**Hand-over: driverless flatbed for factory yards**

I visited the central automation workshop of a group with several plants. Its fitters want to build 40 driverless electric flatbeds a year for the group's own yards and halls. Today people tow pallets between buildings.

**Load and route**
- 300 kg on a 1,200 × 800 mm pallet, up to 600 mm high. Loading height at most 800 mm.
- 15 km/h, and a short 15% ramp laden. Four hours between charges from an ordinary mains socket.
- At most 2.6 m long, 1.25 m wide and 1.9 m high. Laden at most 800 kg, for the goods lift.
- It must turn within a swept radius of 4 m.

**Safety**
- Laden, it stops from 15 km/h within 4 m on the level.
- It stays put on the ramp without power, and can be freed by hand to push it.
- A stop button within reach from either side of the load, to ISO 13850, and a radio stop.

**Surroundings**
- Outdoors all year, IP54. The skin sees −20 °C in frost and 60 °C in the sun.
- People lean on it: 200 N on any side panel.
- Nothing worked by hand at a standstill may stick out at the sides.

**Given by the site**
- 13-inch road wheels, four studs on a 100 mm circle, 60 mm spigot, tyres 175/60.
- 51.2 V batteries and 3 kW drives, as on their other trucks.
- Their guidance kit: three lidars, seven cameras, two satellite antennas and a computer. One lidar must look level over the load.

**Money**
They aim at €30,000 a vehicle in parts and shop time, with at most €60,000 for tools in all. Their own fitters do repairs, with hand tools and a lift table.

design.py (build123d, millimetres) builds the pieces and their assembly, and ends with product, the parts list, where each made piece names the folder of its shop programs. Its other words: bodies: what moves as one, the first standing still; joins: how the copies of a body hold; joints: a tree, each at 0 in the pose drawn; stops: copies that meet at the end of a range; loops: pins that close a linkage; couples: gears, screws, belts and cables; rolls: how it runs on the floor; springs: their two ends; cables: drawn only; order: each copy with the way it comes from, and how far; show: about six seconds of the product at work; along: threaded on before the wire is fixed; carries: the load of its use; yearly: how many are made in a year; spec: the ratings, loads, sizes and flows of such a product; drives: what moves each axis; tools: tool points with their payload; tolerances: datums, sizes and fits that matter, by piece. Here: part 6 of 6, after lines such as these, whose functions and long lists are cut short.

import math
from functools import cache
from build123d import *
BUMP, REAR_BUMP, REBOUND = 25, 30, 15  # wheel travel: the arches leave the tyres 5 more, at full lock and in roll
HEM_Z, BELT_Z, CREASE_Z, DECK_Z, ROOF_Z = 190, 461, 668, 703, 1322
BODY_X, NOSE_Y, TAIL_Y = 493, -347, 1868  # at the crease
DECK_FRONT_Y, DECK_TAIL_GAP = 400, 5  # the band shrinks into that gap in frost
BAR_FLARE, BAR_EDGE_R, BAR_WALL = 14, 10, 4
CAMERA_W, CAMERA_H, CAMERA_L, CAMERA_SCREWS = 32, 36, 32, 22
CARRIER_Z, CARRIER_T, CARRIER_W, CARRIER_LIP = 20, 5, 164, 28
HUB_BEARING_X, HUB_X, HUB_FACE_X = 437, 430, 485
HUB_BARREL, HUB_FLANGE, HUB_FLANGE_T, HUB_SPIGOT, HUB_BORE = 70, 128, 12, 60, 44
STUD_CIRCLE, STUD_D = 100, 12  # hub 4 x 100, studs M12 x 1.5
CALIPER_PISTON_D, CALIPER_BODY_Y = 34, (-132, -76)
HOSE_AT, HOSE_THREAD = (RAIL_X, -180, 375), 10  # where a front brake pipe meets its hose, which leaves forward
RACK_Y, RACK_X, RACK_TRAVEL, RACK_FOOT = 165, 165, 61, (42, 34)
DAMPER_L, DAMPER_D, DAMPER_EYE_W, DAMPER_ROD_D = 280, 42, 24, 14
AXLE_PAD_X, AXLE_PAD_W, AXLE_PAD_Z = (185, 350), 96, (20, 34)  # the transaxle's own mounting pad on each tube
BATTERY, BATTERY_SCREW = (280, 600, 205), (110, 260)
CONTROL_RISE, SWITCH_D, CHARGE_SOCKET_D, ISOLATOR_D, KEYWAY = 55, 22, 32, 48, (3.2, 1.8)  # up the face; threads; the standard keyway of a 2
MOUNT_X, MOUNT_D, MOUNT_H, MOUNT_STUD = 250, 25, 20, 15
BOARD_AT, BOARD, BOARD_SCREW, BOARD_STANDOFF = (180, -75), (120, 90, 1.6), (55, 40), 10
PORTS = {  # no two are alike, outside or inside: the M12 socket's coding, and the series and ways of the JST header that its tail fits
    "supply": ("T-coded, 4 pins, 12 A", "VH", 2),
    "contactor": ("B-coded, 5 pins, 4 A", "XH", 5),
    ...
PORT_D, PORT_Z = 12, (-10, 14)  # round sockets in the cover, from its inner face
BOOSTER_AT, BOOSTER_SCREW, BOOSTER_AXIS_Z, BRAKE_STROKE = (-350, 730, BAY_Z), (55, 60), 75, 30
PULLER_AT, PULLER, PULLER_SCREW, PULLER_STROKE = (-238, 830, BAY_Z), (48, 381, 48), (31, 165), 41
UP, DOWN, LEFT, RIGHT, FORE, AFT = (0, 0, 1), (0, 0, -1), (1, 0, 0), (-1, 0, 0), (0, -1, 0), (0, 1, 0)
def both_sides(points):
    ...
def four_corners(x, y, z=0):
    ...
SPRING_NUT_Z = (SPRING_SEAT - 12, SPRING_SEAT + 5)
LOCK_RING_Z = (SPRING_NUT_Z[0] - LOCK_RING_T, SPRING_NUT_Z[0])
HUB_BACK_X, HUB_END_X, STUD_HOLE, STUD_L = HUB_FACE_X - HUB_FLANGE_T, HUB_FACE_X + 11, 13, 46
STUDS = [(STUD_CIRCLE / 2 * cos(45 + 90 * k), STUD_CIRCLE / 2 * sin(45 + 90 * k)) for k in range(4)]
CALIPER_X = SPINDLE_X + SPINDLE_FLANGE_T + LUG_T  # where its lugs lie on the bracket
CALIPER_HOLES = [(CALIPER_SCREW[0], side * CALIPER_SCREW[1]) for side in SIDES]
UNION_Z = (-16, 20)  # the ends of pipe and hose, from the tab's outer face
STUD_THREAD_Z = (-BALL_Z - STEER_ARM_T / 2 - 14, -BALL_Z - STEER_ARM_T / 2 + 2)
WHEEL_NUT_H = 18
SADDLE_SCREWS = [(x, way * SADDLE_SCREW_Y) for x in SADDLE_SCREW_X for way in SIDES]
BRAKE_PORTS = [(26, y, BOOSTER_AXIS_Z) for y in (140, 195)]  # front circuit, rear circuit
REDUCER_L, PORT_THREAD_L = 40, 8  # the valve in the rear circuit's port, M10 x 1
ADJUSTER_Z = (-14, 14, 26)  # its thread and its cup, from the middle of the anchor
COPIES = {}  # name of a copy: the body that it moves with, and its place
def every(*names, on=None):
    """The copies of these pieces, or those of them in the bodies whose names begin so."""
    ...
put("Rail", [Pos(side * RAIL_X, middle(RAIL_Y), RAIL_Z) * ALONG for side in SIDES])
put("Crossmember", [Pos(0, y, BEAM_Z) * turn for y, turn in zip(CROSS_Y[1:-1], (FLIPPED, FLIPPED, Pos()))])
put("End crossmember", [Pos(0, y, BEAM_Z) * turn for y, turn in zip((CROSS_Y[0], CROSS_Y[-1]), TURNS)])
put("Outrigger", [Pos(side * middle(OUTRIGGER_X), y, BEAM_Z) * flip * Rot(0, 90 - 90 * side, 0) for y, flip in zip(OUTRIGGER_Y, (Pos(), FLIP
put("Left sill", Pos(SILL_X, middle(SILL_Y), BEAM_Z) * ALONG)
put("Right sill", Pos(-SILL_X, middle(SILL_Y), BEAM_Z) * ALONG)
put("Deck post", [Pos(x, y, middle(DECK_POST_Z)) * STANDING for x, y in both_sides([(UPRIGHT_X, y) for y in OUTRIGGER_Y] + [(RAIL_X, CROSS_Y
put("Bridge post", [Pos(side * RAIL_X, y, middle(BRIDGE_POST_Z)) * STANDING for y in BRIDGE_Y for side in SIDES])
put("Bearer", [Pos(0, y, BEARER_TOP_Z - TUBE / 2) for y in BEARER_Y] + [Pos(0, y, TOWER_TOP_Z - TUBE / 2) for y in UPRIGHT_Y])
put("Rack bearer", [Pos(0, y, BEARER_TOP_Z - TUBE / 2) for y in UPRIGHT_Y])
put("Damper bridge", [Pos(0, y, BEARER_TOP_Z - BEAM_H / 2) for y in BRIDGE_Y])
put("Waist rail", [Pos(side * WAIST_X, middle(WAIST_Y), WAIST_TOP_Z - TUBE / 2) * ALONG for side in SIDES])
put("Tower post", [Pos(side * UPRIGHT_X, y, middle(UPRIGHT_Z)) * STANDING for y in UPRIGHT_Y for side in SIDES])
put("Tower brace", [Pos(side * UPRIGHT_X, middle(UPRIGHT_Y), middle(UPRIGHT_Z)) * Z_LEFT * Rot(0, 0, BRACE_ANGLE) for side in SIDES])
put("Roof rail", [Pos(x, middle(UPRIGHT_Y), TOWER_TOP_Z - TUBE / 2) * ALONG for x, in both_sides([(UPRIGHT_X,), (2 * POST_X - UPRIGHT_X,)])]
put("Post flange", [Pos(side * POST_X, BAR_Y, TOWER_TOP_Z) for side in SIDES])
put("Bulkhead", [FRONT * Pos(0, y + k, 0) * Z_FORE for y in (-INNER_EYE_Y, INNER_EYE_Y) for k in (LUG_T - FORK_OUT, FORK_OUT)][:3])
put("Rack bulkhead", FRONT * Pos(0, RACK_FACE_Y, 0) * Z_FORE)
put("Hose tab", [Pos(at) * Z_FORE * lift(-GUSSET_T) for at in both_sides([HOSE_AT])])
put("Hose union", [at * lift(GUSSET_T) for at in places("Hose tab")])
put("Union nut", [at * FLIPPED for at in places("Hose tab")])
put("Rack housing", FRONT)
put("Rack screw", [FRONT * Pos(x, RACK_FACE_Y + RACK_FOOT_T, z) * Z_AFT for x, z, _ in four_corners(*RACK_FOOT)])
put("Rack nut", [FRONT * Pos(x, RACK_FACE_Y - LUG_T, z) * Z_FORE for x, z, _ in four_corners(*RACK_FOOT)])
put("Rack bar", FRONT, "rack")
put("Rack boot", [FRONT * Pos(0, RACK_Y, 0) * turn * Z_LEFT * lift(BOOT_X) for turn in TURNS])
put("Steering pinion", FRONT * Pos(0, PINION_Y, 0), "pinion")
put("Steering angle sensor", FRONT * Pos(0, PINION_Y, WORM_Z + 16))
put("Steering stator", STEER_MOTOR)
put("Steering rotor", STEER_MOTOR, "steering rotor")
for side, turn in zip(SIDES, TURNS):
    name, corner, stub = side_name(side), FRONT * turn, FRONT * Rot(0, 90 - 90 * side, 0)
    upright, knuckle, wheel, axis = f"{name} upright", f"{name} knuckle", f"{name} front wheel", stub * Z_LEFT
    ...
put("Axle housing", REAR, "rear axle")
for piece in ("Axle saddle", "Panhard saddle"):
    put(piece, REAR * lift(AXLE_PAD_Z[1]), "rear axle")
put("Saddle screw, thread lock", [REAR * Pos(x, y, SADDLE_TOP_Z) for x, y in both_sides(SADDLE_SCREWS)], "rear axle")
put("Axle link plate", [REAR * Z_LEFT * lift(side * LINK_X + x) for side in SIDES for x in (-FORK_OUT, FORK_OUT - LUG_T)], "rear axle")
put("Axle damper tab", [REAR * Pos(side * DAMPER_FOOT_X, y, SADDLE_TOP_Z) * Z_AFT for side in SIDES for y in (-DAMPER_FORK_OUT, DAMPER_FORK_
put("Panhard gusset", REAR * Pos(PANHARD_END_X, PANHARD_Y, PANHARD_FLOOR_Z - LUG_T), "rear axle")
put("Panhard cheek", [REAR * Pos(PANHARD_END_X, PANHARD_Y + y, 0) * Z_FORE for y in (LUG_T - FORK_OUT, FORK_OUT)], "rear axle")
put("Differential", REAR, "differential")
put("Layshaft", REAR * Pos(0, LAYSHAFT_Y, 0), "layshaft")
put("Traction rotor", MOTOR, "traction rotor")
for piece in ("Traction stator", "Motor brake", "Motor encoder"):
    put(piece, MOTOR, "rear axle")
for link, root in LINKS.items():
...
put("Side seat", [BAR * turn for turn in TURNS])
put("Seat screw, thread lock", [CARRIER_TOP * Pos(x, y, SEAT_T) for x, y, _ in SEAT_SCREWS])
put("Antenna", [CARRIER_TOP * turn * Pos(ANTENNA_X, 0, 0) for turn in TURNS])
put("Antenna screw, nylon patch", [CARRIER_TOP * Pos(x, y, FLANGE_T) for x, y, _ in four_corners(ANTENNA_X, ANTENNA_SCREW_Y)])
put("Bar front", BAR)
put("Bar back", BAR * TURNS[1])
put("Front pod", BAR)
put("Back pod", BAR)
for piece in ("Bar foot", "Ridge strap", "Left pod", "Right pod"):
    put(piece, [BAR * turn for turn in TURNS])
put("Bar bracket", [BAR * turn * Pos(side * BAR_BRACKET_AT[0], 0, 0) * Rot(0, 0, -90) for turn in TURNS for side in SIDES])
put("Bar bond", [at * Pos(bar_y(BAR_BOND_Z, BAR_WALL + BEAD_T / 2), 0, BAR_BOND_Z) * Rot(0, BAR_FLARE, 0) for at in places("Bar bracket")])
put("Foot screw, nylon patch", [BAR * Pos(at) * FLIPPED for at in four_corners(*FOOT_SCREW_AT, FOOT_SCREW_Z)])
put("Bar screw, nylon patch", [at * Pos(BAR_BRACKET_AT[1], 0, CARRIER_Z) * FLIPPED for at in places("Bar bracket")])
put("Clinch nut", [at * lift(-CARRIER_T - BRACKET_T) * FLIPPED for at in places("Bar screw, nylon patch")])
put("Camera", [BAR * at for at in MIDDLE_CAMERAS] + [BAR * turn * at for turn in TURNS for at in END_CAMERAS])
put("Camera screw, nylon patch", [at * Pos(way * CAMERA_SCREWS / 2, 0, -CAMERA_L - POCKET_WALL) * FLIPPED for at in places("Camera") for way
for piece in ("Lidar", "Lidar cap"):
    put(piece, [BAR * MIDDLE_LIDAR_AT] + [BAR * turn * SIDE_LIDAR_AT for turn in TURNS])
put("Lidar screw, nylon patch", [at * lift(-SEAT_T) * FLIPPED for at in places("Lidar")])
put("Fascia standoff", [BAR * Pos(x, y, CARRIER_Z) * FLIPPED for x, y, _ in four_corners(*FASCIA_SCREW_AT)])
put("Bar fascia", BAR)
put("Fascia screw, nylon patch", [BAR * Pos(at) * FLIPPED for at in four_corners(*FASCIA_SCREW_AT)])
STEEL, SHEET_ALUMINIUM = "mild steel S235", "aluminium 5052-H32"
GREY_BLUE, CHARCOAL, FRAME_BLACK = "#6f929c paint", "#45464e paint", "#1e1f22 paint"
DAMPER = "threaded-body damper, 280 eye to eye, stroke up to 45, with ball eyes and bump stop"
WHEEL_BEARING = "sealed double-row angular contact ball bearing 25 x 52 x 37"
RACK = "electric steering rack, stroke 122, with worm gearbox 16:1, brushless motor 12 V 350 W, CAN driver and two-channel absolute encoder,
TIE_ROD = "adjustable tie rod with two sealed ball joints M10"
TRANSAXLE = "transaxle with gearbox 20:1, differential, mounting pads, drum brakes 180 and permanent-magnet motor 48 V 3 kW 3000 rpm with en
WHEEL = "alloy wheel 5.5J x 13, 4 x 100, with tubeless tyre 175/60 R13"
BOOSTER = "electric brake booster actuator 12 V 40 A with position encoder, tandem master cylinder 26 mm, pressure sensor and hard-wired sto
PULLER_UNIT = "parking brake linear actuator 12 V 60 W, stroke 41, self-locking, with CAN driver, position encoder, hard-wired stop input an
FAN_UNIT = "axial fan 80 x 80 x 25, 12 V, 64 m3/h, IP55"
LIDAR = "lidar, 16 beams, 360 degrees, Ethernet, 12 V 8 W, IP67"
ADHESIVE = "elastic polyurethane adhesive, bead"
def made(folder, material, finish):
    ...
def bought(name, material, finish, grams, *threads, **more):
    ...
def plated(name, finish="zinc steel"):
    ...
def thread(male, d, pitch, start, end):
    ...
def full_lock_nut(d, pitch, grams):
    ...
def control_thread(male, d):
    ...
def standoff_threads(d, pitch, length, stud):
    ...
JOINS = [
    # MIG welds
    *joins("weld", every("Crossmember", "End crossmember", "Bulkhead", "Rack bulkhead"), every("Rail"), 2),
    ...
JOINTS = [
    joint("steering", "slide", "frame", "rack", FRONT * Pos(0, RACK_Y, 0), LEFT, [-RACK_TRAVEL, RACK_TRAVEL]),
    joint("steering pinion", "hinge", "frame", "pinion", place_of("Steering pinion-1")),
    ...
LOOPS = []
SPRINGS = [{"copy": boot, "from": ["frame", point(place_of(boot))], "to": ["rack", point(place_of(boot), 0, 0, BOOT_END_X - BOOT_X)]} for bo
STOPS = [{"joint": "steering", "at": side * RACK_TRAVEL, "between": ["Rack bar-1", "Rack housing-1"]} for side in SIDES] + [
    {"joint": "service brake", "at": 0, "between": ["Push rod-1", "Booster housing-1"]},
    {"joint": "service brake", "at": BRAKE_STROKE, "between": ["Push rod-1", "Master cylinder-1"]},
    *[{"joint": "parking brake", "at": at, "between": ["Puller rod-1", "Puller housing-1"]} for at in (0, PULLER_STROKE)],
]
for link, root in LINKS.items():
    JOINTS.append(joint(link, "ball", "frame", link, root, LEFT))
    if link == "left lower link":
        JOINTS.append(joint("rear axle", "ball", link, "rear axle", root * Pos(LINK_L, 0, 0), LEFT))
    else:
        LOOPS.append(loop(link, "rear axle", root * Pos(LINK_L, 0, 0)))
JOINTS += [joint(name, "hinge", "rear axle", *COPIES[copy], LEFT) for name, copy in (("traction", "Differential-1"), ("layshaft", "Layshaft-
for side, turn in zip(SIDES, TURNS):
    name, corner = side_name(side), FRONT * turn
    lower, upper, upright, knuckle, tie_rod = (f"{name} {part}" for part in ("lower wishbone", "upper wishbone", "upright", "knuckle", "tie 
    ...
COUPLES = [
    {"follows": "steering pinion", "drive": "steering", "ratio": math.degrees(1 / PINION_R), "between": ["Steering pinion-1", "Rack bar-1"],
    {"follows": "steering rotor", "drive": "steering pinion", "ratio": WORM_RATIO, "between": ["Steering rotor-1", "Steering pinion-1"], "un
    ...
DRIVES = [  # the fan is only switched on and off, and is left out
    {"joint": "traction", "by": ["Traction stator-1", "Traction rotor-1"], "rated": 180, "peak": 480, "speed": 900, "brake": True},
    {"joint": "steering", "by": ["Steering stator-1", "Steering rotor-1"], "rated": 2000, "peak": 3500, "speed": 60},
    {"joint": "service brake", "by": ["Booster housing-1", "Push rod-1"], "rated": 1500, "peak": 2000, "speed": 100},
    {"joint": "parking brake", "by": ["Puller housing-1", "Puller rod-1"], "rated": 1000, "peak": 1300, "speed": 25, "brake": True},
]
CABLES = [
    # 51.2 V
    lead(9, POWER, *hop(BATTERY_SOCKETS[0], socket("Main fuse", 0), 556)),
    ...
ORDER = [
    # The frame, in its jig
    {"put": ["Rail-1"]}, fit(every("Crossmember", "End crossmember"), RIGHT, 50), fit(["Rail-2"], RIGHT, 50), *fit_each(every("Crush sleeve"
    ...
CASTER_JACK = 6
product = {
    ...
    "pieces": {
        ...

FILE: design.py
        "Damper ball": bought(DAMPER, "steel", "zinc steel", 35),
        "Bump stop": bought(DAMPER, "rubber", "black rubber", 25),
        "Rear bump stop": bought(DAMPER, "rubber", "black rubber", 20),
        "Spring nut": bought("spring seat nut M42x1.5", "aluminium", "aluminium", 100, thread(False, DAMPER_D, 1.5, (0, 0, SPRING_NUT_Z[0]), (0, 0, SPRING_NUT_Z[1]))),
        "Spring lock ring": bought("lock ring M42x1.5 for a spring seat", "aluminium", "aluminium", 33, thread(False, DAMPER_D, 1.5, (0, 0, LOCK_RING_Z[0]), (0, 0, LOCK_RING_Z[1]))),
        "Coil spring": made("coil_spring", "spring steel", "#b0281e paint"),
        "Rear spring": made("rear_spring", "spring steel", "#1e4fb0 paint"),
        # Front corners and steering
        "Upright": made("upright", "aluminium 6061-T6", "black anodised aluminium"),
        "Pivot insert": made("pivot_insert", "alloy steel 42CrMo4", "zinc steel"),
        "Knuckle": made("knuckle", "aluminium 7075-T6", "black anodised aluminium"),
        "Kingpin": made("kingpin", "alloy steel 42CrMo4", "phosphated steel"),
        "Kingpin washer": bought("heavy washer DIN 7349 M12, 30 x 6", "steel", "zinc steel", 27),
        "Kingpin nut": plated("ISO7040 M12"),
        "Kingpin bush": bought("flanged bronze bush with graphite plugs, 20 x 23 x 21.5", "phosphor bronze", "bronze", 22),
        "Kingpin seal": bought("kingpin dust seal 30 x 38 x 3", "rubber NBR", "black rubber", 2),
        "Spindle": made("spindle", "alloy steel 42CrMo4", "zinc steel"),
        "Spindle screw, thread lock": plated("ISO4762 M8x30"),
        "Spindle washer": bought("hardened washer 17 x 34 x 5", "steel", "zinc steel", 27),
        "Spindle nut": full_lock_nut(16, 2, 36),
        "Caliper bracket": made("caliper_bracket", STEEL, "zinc steel"),
        "Caliper dowel": plated("ISO2338 8x16", "steel"),
        "Caliper": bought(f"hydraulic brake caliper with pads, 2 pistons of {CALIPER_PISTON_D} mm", "aluminium", "black paint", 1100, *[thread(False, 10, 1.5, (CALIPER_X, y, z), (CALIPER_X + 16, y, z)) for y, z in CALIPER_HOLES]),
        "Caliper screw, thread lock": plated("ISO4762 M10x20"),
        "Hose tab": made("hose_tab", STEEL, FRAME_BLACK),
        "Hose union": bought("bulkhead union M10x1 for brake pipe and hose", "steel", "zinc steel", 24, thread(True, HOSE_THREAD, 1, (0, 0, 0), (0, 0, UNION_Z[0]))),
        "Union nut": bought("thin nut M10x1", "steel", "zinc steel", 3, thread(False, HOSE_THREAD, 1, (0, 0, 0), (0, 0, 4))),
        "Hub": made("hub", "steel C45", "black zinc steel"),
        "Hub bearing inner ring": bought(WHEEL_BEARING, "steel", "steel", 130),
        "Hub bearing outer ring": bought(WHEEL_BEARING, "steel", "steel", 180),
        "Hub circlip": bought("bore circlip DIN 472 52 x 2, groove 55 x 2.15", "spring steel", "blackened spring steel", 9),
        "Wheel stud": bought("knurled wheel stud M12x1.5 x 46", "steel", "zinc steel", 48, thread(True, STUD_D, 1.5, (0, 0, HUB_FLANGE_T), (0, 0, STUD_L))),
        "Brake disc": bought("brake disc 230 x 10, 4 x 100", "cast iron", "dark grey paint", 2900),
        "Rack housing": bought(RACK, "aluminium", "aluminium", 1300),
        "Rack bar": bought(RACK, "steel", "steel", 1000),
        "Rack boot": bought(RACK, "rubber CR", "black rubber", 45),
        "Steering pinion": bought(RACK, "steel", "steel", 450),
        "Steering stator": bought(RACK, "steel", "black paint", 1900),
        "Steering rotor": bought(RACK, "steel", "steel", 800),
        "Steering angle sensor": bought(RACK, "PBT-GF30", "black plastic", 50),
        "Rack screw": plated("ISO4762 M8x30"),
        "Rack nut": plated("ISO7040 M8"),
        "Tie rod": bought(TIE_ROD, "steel", "zinc steel", 380),
        "Ball stud": bought(TIE_ROD, "steel", "zinc steel", 60, thread(True, 10, 1.5, (0, 0, STUD_THREAD_Z[1]), (0, 0, STUD_THREAD_Z[0]))),
        "Ball stud nut": plated("ISO7040 M10"),
        # Transaxle and wheels
        "Axle housing": bought(TRANSAXLE, "steel", "black paint", 14900, *[thread(False, 10, 1.5, (x, y, AXLE_PAD_Z[1]), (x, y, AXLE_PAD_Z[0])) for x, y in both_sides(SADDLE_SCREWS)]),
        "Axle saddle": made("axle_saddle", STEEL, FRAME_BLACK),
        "Panhard saddle": made("panhard_saddle", STEEL, FRAME_BLACK),
        "Saddle screw, thread lock": plated("ISO4017 M10x20"),
        "Axle link plate": made("axle_link_plate", STEEL, FRAME_BLACK),
        "Axle damper tab": made("axle_damper_tab", STEEL, FRAME_BLACK),
        "Panhard gusset": made("panhard_gusset", STEEL, FRAME_BLACK),
        "Panhard cheek": made("panhard_cheek", STEEL, FRAME_BLACK),
        "Axle bearing": bought(TRANSAXLE, "steel", "steel", 130),
        "Half shaft": bought(TRANSAXLE, "steel", "steel", 3400, *[thread(True, STUD_D, 1.5, (x, y, HUB_FACE_X), (x, y, HUB_BACK_X + STUD_L)) for x, y in STUDS]),
        "Brake drum": bought(TRANSAXLE, "cast iron", "black paint", 2700),
        "Differential": bought(TRANSAXLE, "steel", "steel", 3600),
        "Layshaft": bought(TRANSAXLE, "steel", "steel", 1600),
        "Traction stator": bought(TRANSAXLE, "aluminium", "aluminium", 10500),
        "Traction rotor": bought(TRANSAXLE, "steel", "steel", 5500),
        "Motor brake": bought(TRANSAXLE, "steel", "black paint", 4600),
        "Motor encoder": bought(TRANSAXLE, "aluminium", "black plastic", 150),
        "Wheel": bought(WHEEL, "aluminium", "aluminium", 4600, inside="black paint"),
        "Tyre": bought(WHEEL, "rubber", "black rubber", 6300),
        "Wheel nut": bought("wheel nut M12x1.5, black", "steel", "blackened steel", 25, thread(False, STUD_D, 1.5, (0, 0, 0), (0, 0, WHEEL_NUT_H))),
        # Battery, electrics and brake actuators
        "Battery tray": made("battery_tray", STEEL, FRAME_BLACK),

        "Battery": bought("lithium iron phosphate battery 51.2 V 100 Ah, with management board, protection and thermistors, IP67", "steel", "dark grey paint", 52000, *[thread(False, 8, 1.25, (x, y, 0), (x, y, 16)) for x, y, _ in four_corners(*BATTERY_SCREW)]),
        "Battery screw, thread lock": plated("ISO4762 M8x16"),
        "Tray bolt": plated("ISO4017 M10x60"),
        "Tray nut": plated("ISO7040 M10"),
        "Power plate": made("power_plate", SHEET_ALUMINIUM, "black anodised aluminium"),
        "Grommet": bought("rubber grommet for a 16 mm hole, 16 x 10, 6 mm panel", "rubber EPDM", "black rubber", 2),
        "Duct grommet": bought("rubber grommet for a 40 mm hole, 40 x 32, 6 mm panel", "rubber EPDM", "black rubber", 6),
        "Brake plate": made("brake_plate", SHEET_ALUMINIUM, "black anodised aluminium"),
        "Plate screw, thread lock": plated("ISO4762 M5x20"),
        "Earth stud": bought("weld stud M6 x 12, copper plated", "steel", "copper", 3, thread(True, 6, 1, (0, 0, 1), (0, 0, 12))),
        "Earth lug": bought("toothed ring terminal for a 6 mm stud, 2.5 mm2", "brass", "tin", 2),
        "Earth nut": plated("ISO7040 M6"),
        "Harness comb": made("harness_comb", "ABS", "black plastic"),
        "Charger": bought("on-board charger, mains in with its fuse, 58.4 V 20 A out, with drive interlock and CAN terminator 120 ohm, IP67", "aluminium", "black paint", 3200),
        "Converter": bought("DC-DC converter 48 V to 13.8 V 50 A, isolated, with output fuse 60 A, IP67", "aluminium", "black paint", 1600),
        "Main fuse": bought("sealed power box 80 V with fuses 200 A, 30 A and 20 A, a plus bar and a minus bar", "PA6-GF30", "black plastic", 620),
        "Contactor": bought("sealed contactor 200 A with precharge resistor, coil 12 V 4 W", "PA6-GF30", "black plastic", 480),
        "Inverter": bought("traction inverter 48 V, 80 A lasting, 200 A peak, CAN, safe torque off, IP65", "aluminium", "aluminium", 3500),
        "Buffer battery": bought("sealed lead buffer battery 12 V 12 Ah in its case, with terminal fuse 100 A", "ABS", "black plastic", 3800),
        "Brake fuse box": bought("sealed fuse box 12 V with a minus bar, 40 A and 15 A", "PA6-GF30", "black plastic", 180),
        "Battery guard": bought("solid-state battery switch 12 V 100 A, two enable inputs, cut-off after 60 s under 11.8 V, warning contact and 6 s off delay, IP67", "aluminium", "black plastic", 450),
        "Steering relay": bought("sealed power relay 12 V 70 A, coil 2 W", "PA6-GF30", "black plastic", 110),
        "Fuse box": bought("sealed fuse box 12 V with a minus bar, 40 A, 25 A and 2 A", "PA6-GF30", "black plastic", 400),
        "Inertial unit": bought("inertial measuring unit, CAN, 12 V 1 W, IP67", "aluminium", "#d0701e paint", 60),
        "Computer": bought("fanless industrial computer 12 V 90 W, 8 coaxial camera inputs, Ethernet, CAN, IP65", "aluminium", "black paint", 4200),
        "Rack fuse block": bought("sealed fuse block 12 V, seven ways", "PA6-GF30", "black plastic", 160),
        "Ethernet switch": bought("Ethernet switch, 5 ports with power over Ethernet, 12 V 35 W, IP67", "aluminium", "black paint", 450),
        "Router": bought("radio router 4G and Wi-Fi, 12 V 5 W, IP67", "ABS", "black plastic", 220),
        "Satellite receiver": bought("satellite receiver for two antennas, 12 V 3 W, IP67", "aluminium", "aluminium", 160),
        "Safety relay": bought("two-channel safety relay 12 V, two instant contacts and three delayed by 3 s, with heartbeat and reset inputs, in a sealed case", "ABS", "#e0c020 plastic", 620),
        "Radio stop receiver": bought("radio emergency stop receiver 12 V, two channels and reset, IP65", "ABS", "#e0c020 plastic", 180),
        "Case screw, nylon patch": plated("ISO4762 M4x8"),
        "Inertial screw, thread lock": plated("ISO4762 M4x12"),
        "Booster housing": bought(BOOSTER, "aluminium", "aluminium", 3900),
        "Master cylinder": bought(BOOSTER, "aluminium", "aluminium", 900, thread(False, HOSE_THREAD, 1, BRAKE_PORTS[1], Vector(BRAKE_PORTS[1]) - (PORT_THREAD_L + 3, 0, 0))),
        "Pressure valve": bought("inline brake pressure reducing valve, ratio 0.5, M10x1", "steel", "zinc steel", 85, thread(True, HOSE_THREAD, 1, (0, 0, 0), (0, 0, -PORT_THREAD_L))),
        "Push rod": bought(BOOSTER, "steel", "steel", 250),
        "Booster screw, thread lock": plated("ISO4762 M6x12"),
        "Puller housing": bought(PULLER_UNIT, "aluminium", "black paint", 1500),
        "Puller rod": bought(PULLER_UNIT, "steel", "steel", 350),
        "Cable anchor": made("cable_anchor", STEEL, "zinc steel"),
        "Puller screw, thread lock": plated("ISO4762 M5x8"),
        "Cable adjuster": bought("Bowden cable adjuster M8 for a 7 mm sleeve", "steel", "zinc steel", 12, thread(True, 8, 1.25, (0, 0, ADJUSTER_Z[0]), (0, 0, ADJUSTER_Z[1]))),
        "Adjuster nut": plated("ISO4035 M8"),
        "Sounder": bought("start and reversing sounder 12 V 3.6 W, 97 dB, IP68", "PA6-GF30", "black plastic", 130),
        "Sounder screw, thread lock": plated("ISO4762 M4x12"),
        "Shelf": made("shelf", SHEET_ALUMINIUM, "black anodised aluminium"),
        "Rubber mount": bought("rubber buffer mount 25 x 20 M6, two studs", "steel and rubber", "black rubber", 28, thread(True, 6, 1, (0, 0, 0), (0, 0, -MOUNT_STUD)), thread(True, 6, 1, (0, 0, MOUNT_H), (0, 0, MOUNT_H + MOUNT_STUD))),
        "Shelf nut": plated("ISO7040 M6"),
        "Fan frame": bought(FAN_UNIT, "PBT-GF30", "black plastic", 44),
        "Fan rotor": bought(FAN_UNIT, "PBT-GF30", "dark grey plastic", 30),
        "Fan guard": bought("stamped finger guard for an 80 mm fan", "steel", "zinc steel", 25),
        "Fan filter": bought("filter cassette for an 80 mm fan, with a G3 mat", "ABS", "black plastic", 22),
        "Fan screw, nylon patch": plated("ISO4762 M4x40"),
        "Controller board": made("controller_board", "FR4", "green"),
        "Board standoff": bought("brass spacer M3, 10 long, with a stud", "brass", "nickel", 2, *standoff_threads(3, 0.5, BOARD_STANDOFF, 6)),
        "Board screw, nylon patch": plated("ISO4762 M3x6"),
        "Cover gasket": made("cover_gasket", "foam", "black rubber"),
        "Board cover": made("board_cover", "PA12", "black plastic"),
        "Cover screw, nylon patch": plated("ISO4762 M4x10"),
        **{piece: bought(f"panel socket M12, {coding}, rear mounted, with seal and a 150 mm tail to a {ways}-way JST {series} plug, IP67", "brass", "nickel", 16, thread(True, PORT_D, 1, (0, 0, 0), (0, 0, PORT_Z[1])))
           for piece, (coding, series, ways) in zip(BOARD_SOCKETS, PORTS.values())},
        "Board socket nut": bought("thin nut M12x1", "brass", "nickel", 2, thread(False, PORT_D, 1, (0, 0, 0), (0, 0, 3))),
        "Undertray": made("undertray", "PP", "black plastic"),
        "Undertray screw, nylon patch": plated("ISO7380 M5x12"),
        "Charge socket": bought("sealed mains inlet 16 A with cap and cord grip, M32, IP67", "PA6", "black plastic", 60, control_thread(True, CHARGE_SOCKET_D)),
        "Socket nut": bought("lock nut M32x1.5", "PA6", "black plastic", 5, control_thread(False, CHARGE_SOCKET_D)),
        "Isolator": bought("battery isolator switch 250 A, lockable, with auxiliary contact, M48, IP67", "PA6-GF30", "#c0281e plastic", 350, control_thread(True, ISOLATOR_D)),
        "Isolator nut": bought("lock nut M48x1.5", "PA6", "black plastic", 7, control_thread(False, ISOLATOR_D)),
        "Key switch": bought("key switch 22 mm, off and on, 12 V 3 A, IP67", "zinc", "chrome", 70, control_thread(True, SWITCH_D)),
        "Reset button": bought("push button 22 mm, 1 make contact, IP67", "PA6-GF30", "#1e4fb0 plastic", 30, control_thread(True, SWITCH_D)),
        "Service stop button": bought("emergency stop button 22 mm, 40 mm mushroom, twist release, 2 break contacts, IP67", "PA6-GF30", "#c0281e plastic", 50, control_thread(True, SWITCH_D)),
        "Brake release": bought("release cable with T-handle, 22 mm panel bush, stroke 30, sealed", "PA6-GF30", "#e0c020 plastic", 110, control_thread(True, SWITCH_D)),
        "Switch nut": bought("lock nut M22x1.5", "PA6", "black plastic", 3, control_thread(False, SWITCH_D)),
        "Control panel": made("control_panel", STEEL, FRAME_BLACK),
        "Release panel": made("release_panel", STEEL, FRAME_BLACK),
        "Niche cheek": made("niche_cheek", STEEL, FRAME_BLACK),
        # Body
        "Skirt stay": made("skirt_stay", STEEL, FRAME_BLACK),
        "Tail stay": made("tail_stay", STEEL, FRAME_BLACK),
        "Stay clip": made("stay_clip", "PA12", "black plastic"),
        "Tail pocket": made("tail_pocket", "PA12", "black plastic"),
        "Stay screw, thread lock": plated("ISO4762 M6x20"),
        "Tower bracket": made("tower_bracket", STEEL, FRAME_BLACK),
        "Bracket screw, nylon patch": plated("ISO4762 M5x16"),
        "Stay bond": bought(f"{ADHESIVE} 60 x 150 x 2", "rubber", "black rubber", 22),
        "Bracket bond": bought(f"{ADHESIVE} 60 x 50 x 2", "rubber", "black rubber", 7),
        "Arch strap": made("arch_strap", "PA12", "black plastic"),
        "Seam strap": made("seam_strap", "ABS", "black plastic"),
        "Splash wall": made("splash_wall", SHEET_ALUMINIUM, FRAME_BLACK),
        "Splash screw, nylon patch": plated("ISO7380 M5x16"),
        "Wheel liner": made("wheel_liner", "PP", "black plastic"),
        "Liner screw, nylon patch": plated("ISO7380 M5x16"),
        "Front skirt": made("front_skirt", "ABS", CHARCOAL),
        "Side skirt": made("side_skirt", "ABS", CHARCOAL),
        "Rear skirt": made("rear_skirt", "ABS", CHARCOAL),
        "Ledge screw, nylon patch": plated("ISO7380 M6x20"),
        "Ledge washer": bought("large washer ISO7093 M6, 18 x 1.6", "steel", "zinc steel", 2.8),
        "Ledge spacer": bought("spacer sleeve 8 x 6.4, 4.5 long", "steel", "zinc steel", 0.6),
        "Tower shell": made("tower_shell", "ABS", GREY_BLUE),
        "Deck band": made("deck_band", "ABS", GREY_BLUE),
        "Edging": bought("edge trim EPDM, 21 x 10, by the metre", "rubber EPDM", "black rubber", 520),
        "Light strip": bought("LED strip 12 V 10 W in an opal PVC sleeve, 25 x 5, IP67", "PVC", "white plastic", 140),
        "Tail lamp": bought("red LED tail lamp with reflector, self-adhesive, 100 x 45 x 25, 12 V 1 W, IP67", "ABS", "#c0281e plastic", 110),
        "Post seal": made("post_seal", "rubber EPDM", "black rubber"),
        "Back panel": made("back_panel", SHEET_ALUMINIUM, CHARCOAL),
        "Hatch": made("hatch", SHEET_ALUMINIUM, CHARCOAL),
        "Hatch screw, nylon patch": plated("ISO7380 M5x10", "black zinc flake steel"),
        "Clinch nut": {"bought": "CLINCH M5"},

        "Deck spacer": bought("spacer sleeve 7 x 4.3, 4 long", "steel", "zinc steel", 0.8),
        "Deck plate": made("deck_plate", SHEET_ALUMINIUM, "#c9cdd0 paint"),
        "Deck screw, nylon patch": plated("ISO10642 M4x16"),
        "Slat": made("slat", "rubber EPDM", "#2e2f33 rubber"),
        "Sweep slat": made("sweep_slat", "rubber EPDM", "#2e2f33 rubber"),
        "Deck plug": bought("rubber blanking grommet for a 32 mm hole, 3 mm panel", "rubber EPDM", "black rubber", 8),
        "Tail slat": made("tail_slat", "rubber EPDM", "#2e2f33 rubber"),
        # Mast and sensor bar
        "Post": made("post", STEEL, CHARCOAL),
        "Post plug": made("post_plug", STEEL, CHARCOAL),
        "Post screw, thread lock": plated("ISO4762 M6x20"),
        "Sensor carrier": made("sensor_carrier", SHEET_ALUMINIUM, "aluminium"),
        "Carrier screw, thread lock": plated("ISO4762 M6x16"),
        "Middle seat": made("middle_seat", STEEL, "zinc steel"),
        "Side seat": made("side_seat", STEEL, "zinc steel"),
        "Seat screw, thread lock": plated("ISO4762 M5x10"),
        "Antenna": bought("satellite antenna, active, flange mount", "ABS", "white plastic", 90),
        "Antenna screw, nylon patch": plated("ISO4762 M4x8"),
        "Bar front": made("bar_front", "ABS", GREY_BLUE),
        "Bar back": made("bar_back", "ABS", GREY_BLUE),
        "Bar foot": made("bar_foot", "PA12", GREY_BLUE),
        "Foot screw, nylon patch": plated("ISO4762 M4x20", "black zinc flake steel"),
        "Ridge strap": made("ridge_strap", "PA12", "black plastic"),
        "Bar bond": bought(f"{ADHESIVE} 26 x 36 x 2", "rubber", "black rubber", 2),
        "Front pod": made("front_pod", "PA12", "black plastic"),
        "Back pod": made("back_pod", "PA12", "black plastic"),
        "Left pod": made("left_pod", "PA12", "black plastic"),
        "Right pod": made("right_pod", "PA12", "black plastic"),
        "Bar bracket": made("bar_bracket", STEEL, FRAME_BLACK),
        "Bar screw, nylon patch": plated("ISO4762 M5x10"),
        "Camera": bought("sealed camera 2 MP with coaxial link, IP67", "aluminium", "black plastic", 60, *[thread(False, 3, 0.5, (x, 0, -CAMERA_L), (x, 0, 8 - CAMERA_L)) for x in (-CAMERA_SCREWS / 2, CAMERA_SCREWS / 2)]),
        "Camera screw, nylon patch": plated("ISO4762 M3x8"),
        "Lidar": bought(LIDAR, "aluminium", "#101114 plastic", 720, thread(False, 6, 1, (0, 0, 0), (0, 0, 12))),
        "Lidar cap": bought(LIDAR, "aluminium", "#e4e6e8 paint", 110),
        "Lidar screw, nylon patch": plated("ISO4762 M6x12"),
        "Fascia standoff": bought("brass spacer M5, 16 long, with a stud", "brass", "nickel", 7, *standoff_threads(5, 0.8, CARRIER_Z - BAR_WALL, 6)),
        "Bar fascia": made("bar_fascia", "ABS", "#33363d paint"),
        "Fascia screw, nylon patch": plated("ISO7380 M5x12", "black zinc flake steel"),
    },
    "bodies": {body: [copy for copy, (own, _) in COPIES.items() if own == body] for body in dict.fromkeys(body for body, _ in COPIES.values())},
    "joins": JOINS,
    "joints": JOINTS,
    "stops": STOPS,
    "loops": LOOPS,
    "couples": COUPLES,
    "springs": SPRINGS,
    "drives": DRIVES,
    "rolls": {"along": list(FORE), "wheels": [[COPIES[tyre][0], tyre] for tyre in every("Tyre")], "driven_by": "left rear wheel"},  # both rear wheels drive
    "tools": [{"on": "Deck plate-1", "at": [0, (DECK_FRONT_Y + TAIL_Y) / 2, DECK_Z], "payload_kg": 300}],
    "carries": [{"on": every("Slat", "Tail slat"), "newtons": 2950}],
    "tolerances": {"together": [["Spindle", "Caliper bracket"]]},
    "cables": CABLES,
    "order": ORDER,
    "show": [
        {"light": True, "seconds": 0.3},
        {"move": {"steering": RACK_TRAVEL, "right front suspension": CASTER_JACK}, "seconds": 0.6},
        {"move": {"steering": 0, "right front suspension": 0}, "seconds": 0.5},
        {"move": {"steering": -RACK_TRAVEL, "left front suspension": CASTER_JACK}, "seconds": 0.5},
        {"move": {"steering": 0, "left front suspension": 0}, "seconds": 0.6},
        {"move": {"traction": 60}, "seconds": 0.6, "steady": True},
        {"move": {"traction": 90, "left front suspension": BUMP, "right front suspension": BUMP}, "seconds": 0.25, "steady": True},
        {"move": {"traction": 120, "left front suspension": 0, "right front suspension": 0}, "seconds": 0.25, "steady": True},
        {"move": {"traction": 270}, "seconds": 1.2, "steady": True},
        {"move": {"traction": 300, "service brake": BRAKE_STROKE}, "seconds": 0.6},
        {"move": {"parking brake": PULLER_STROKE, "service brake": 0}, "seconds": 0.6},
    ],
    "spec": {"grams": 400000, "volts": 51.2, "watts": 3000, "ip": 54, "run_hours": 4, "use": "vehicle, outdoor", "mates": [["Hub-1", "PCD 100"]]},
}
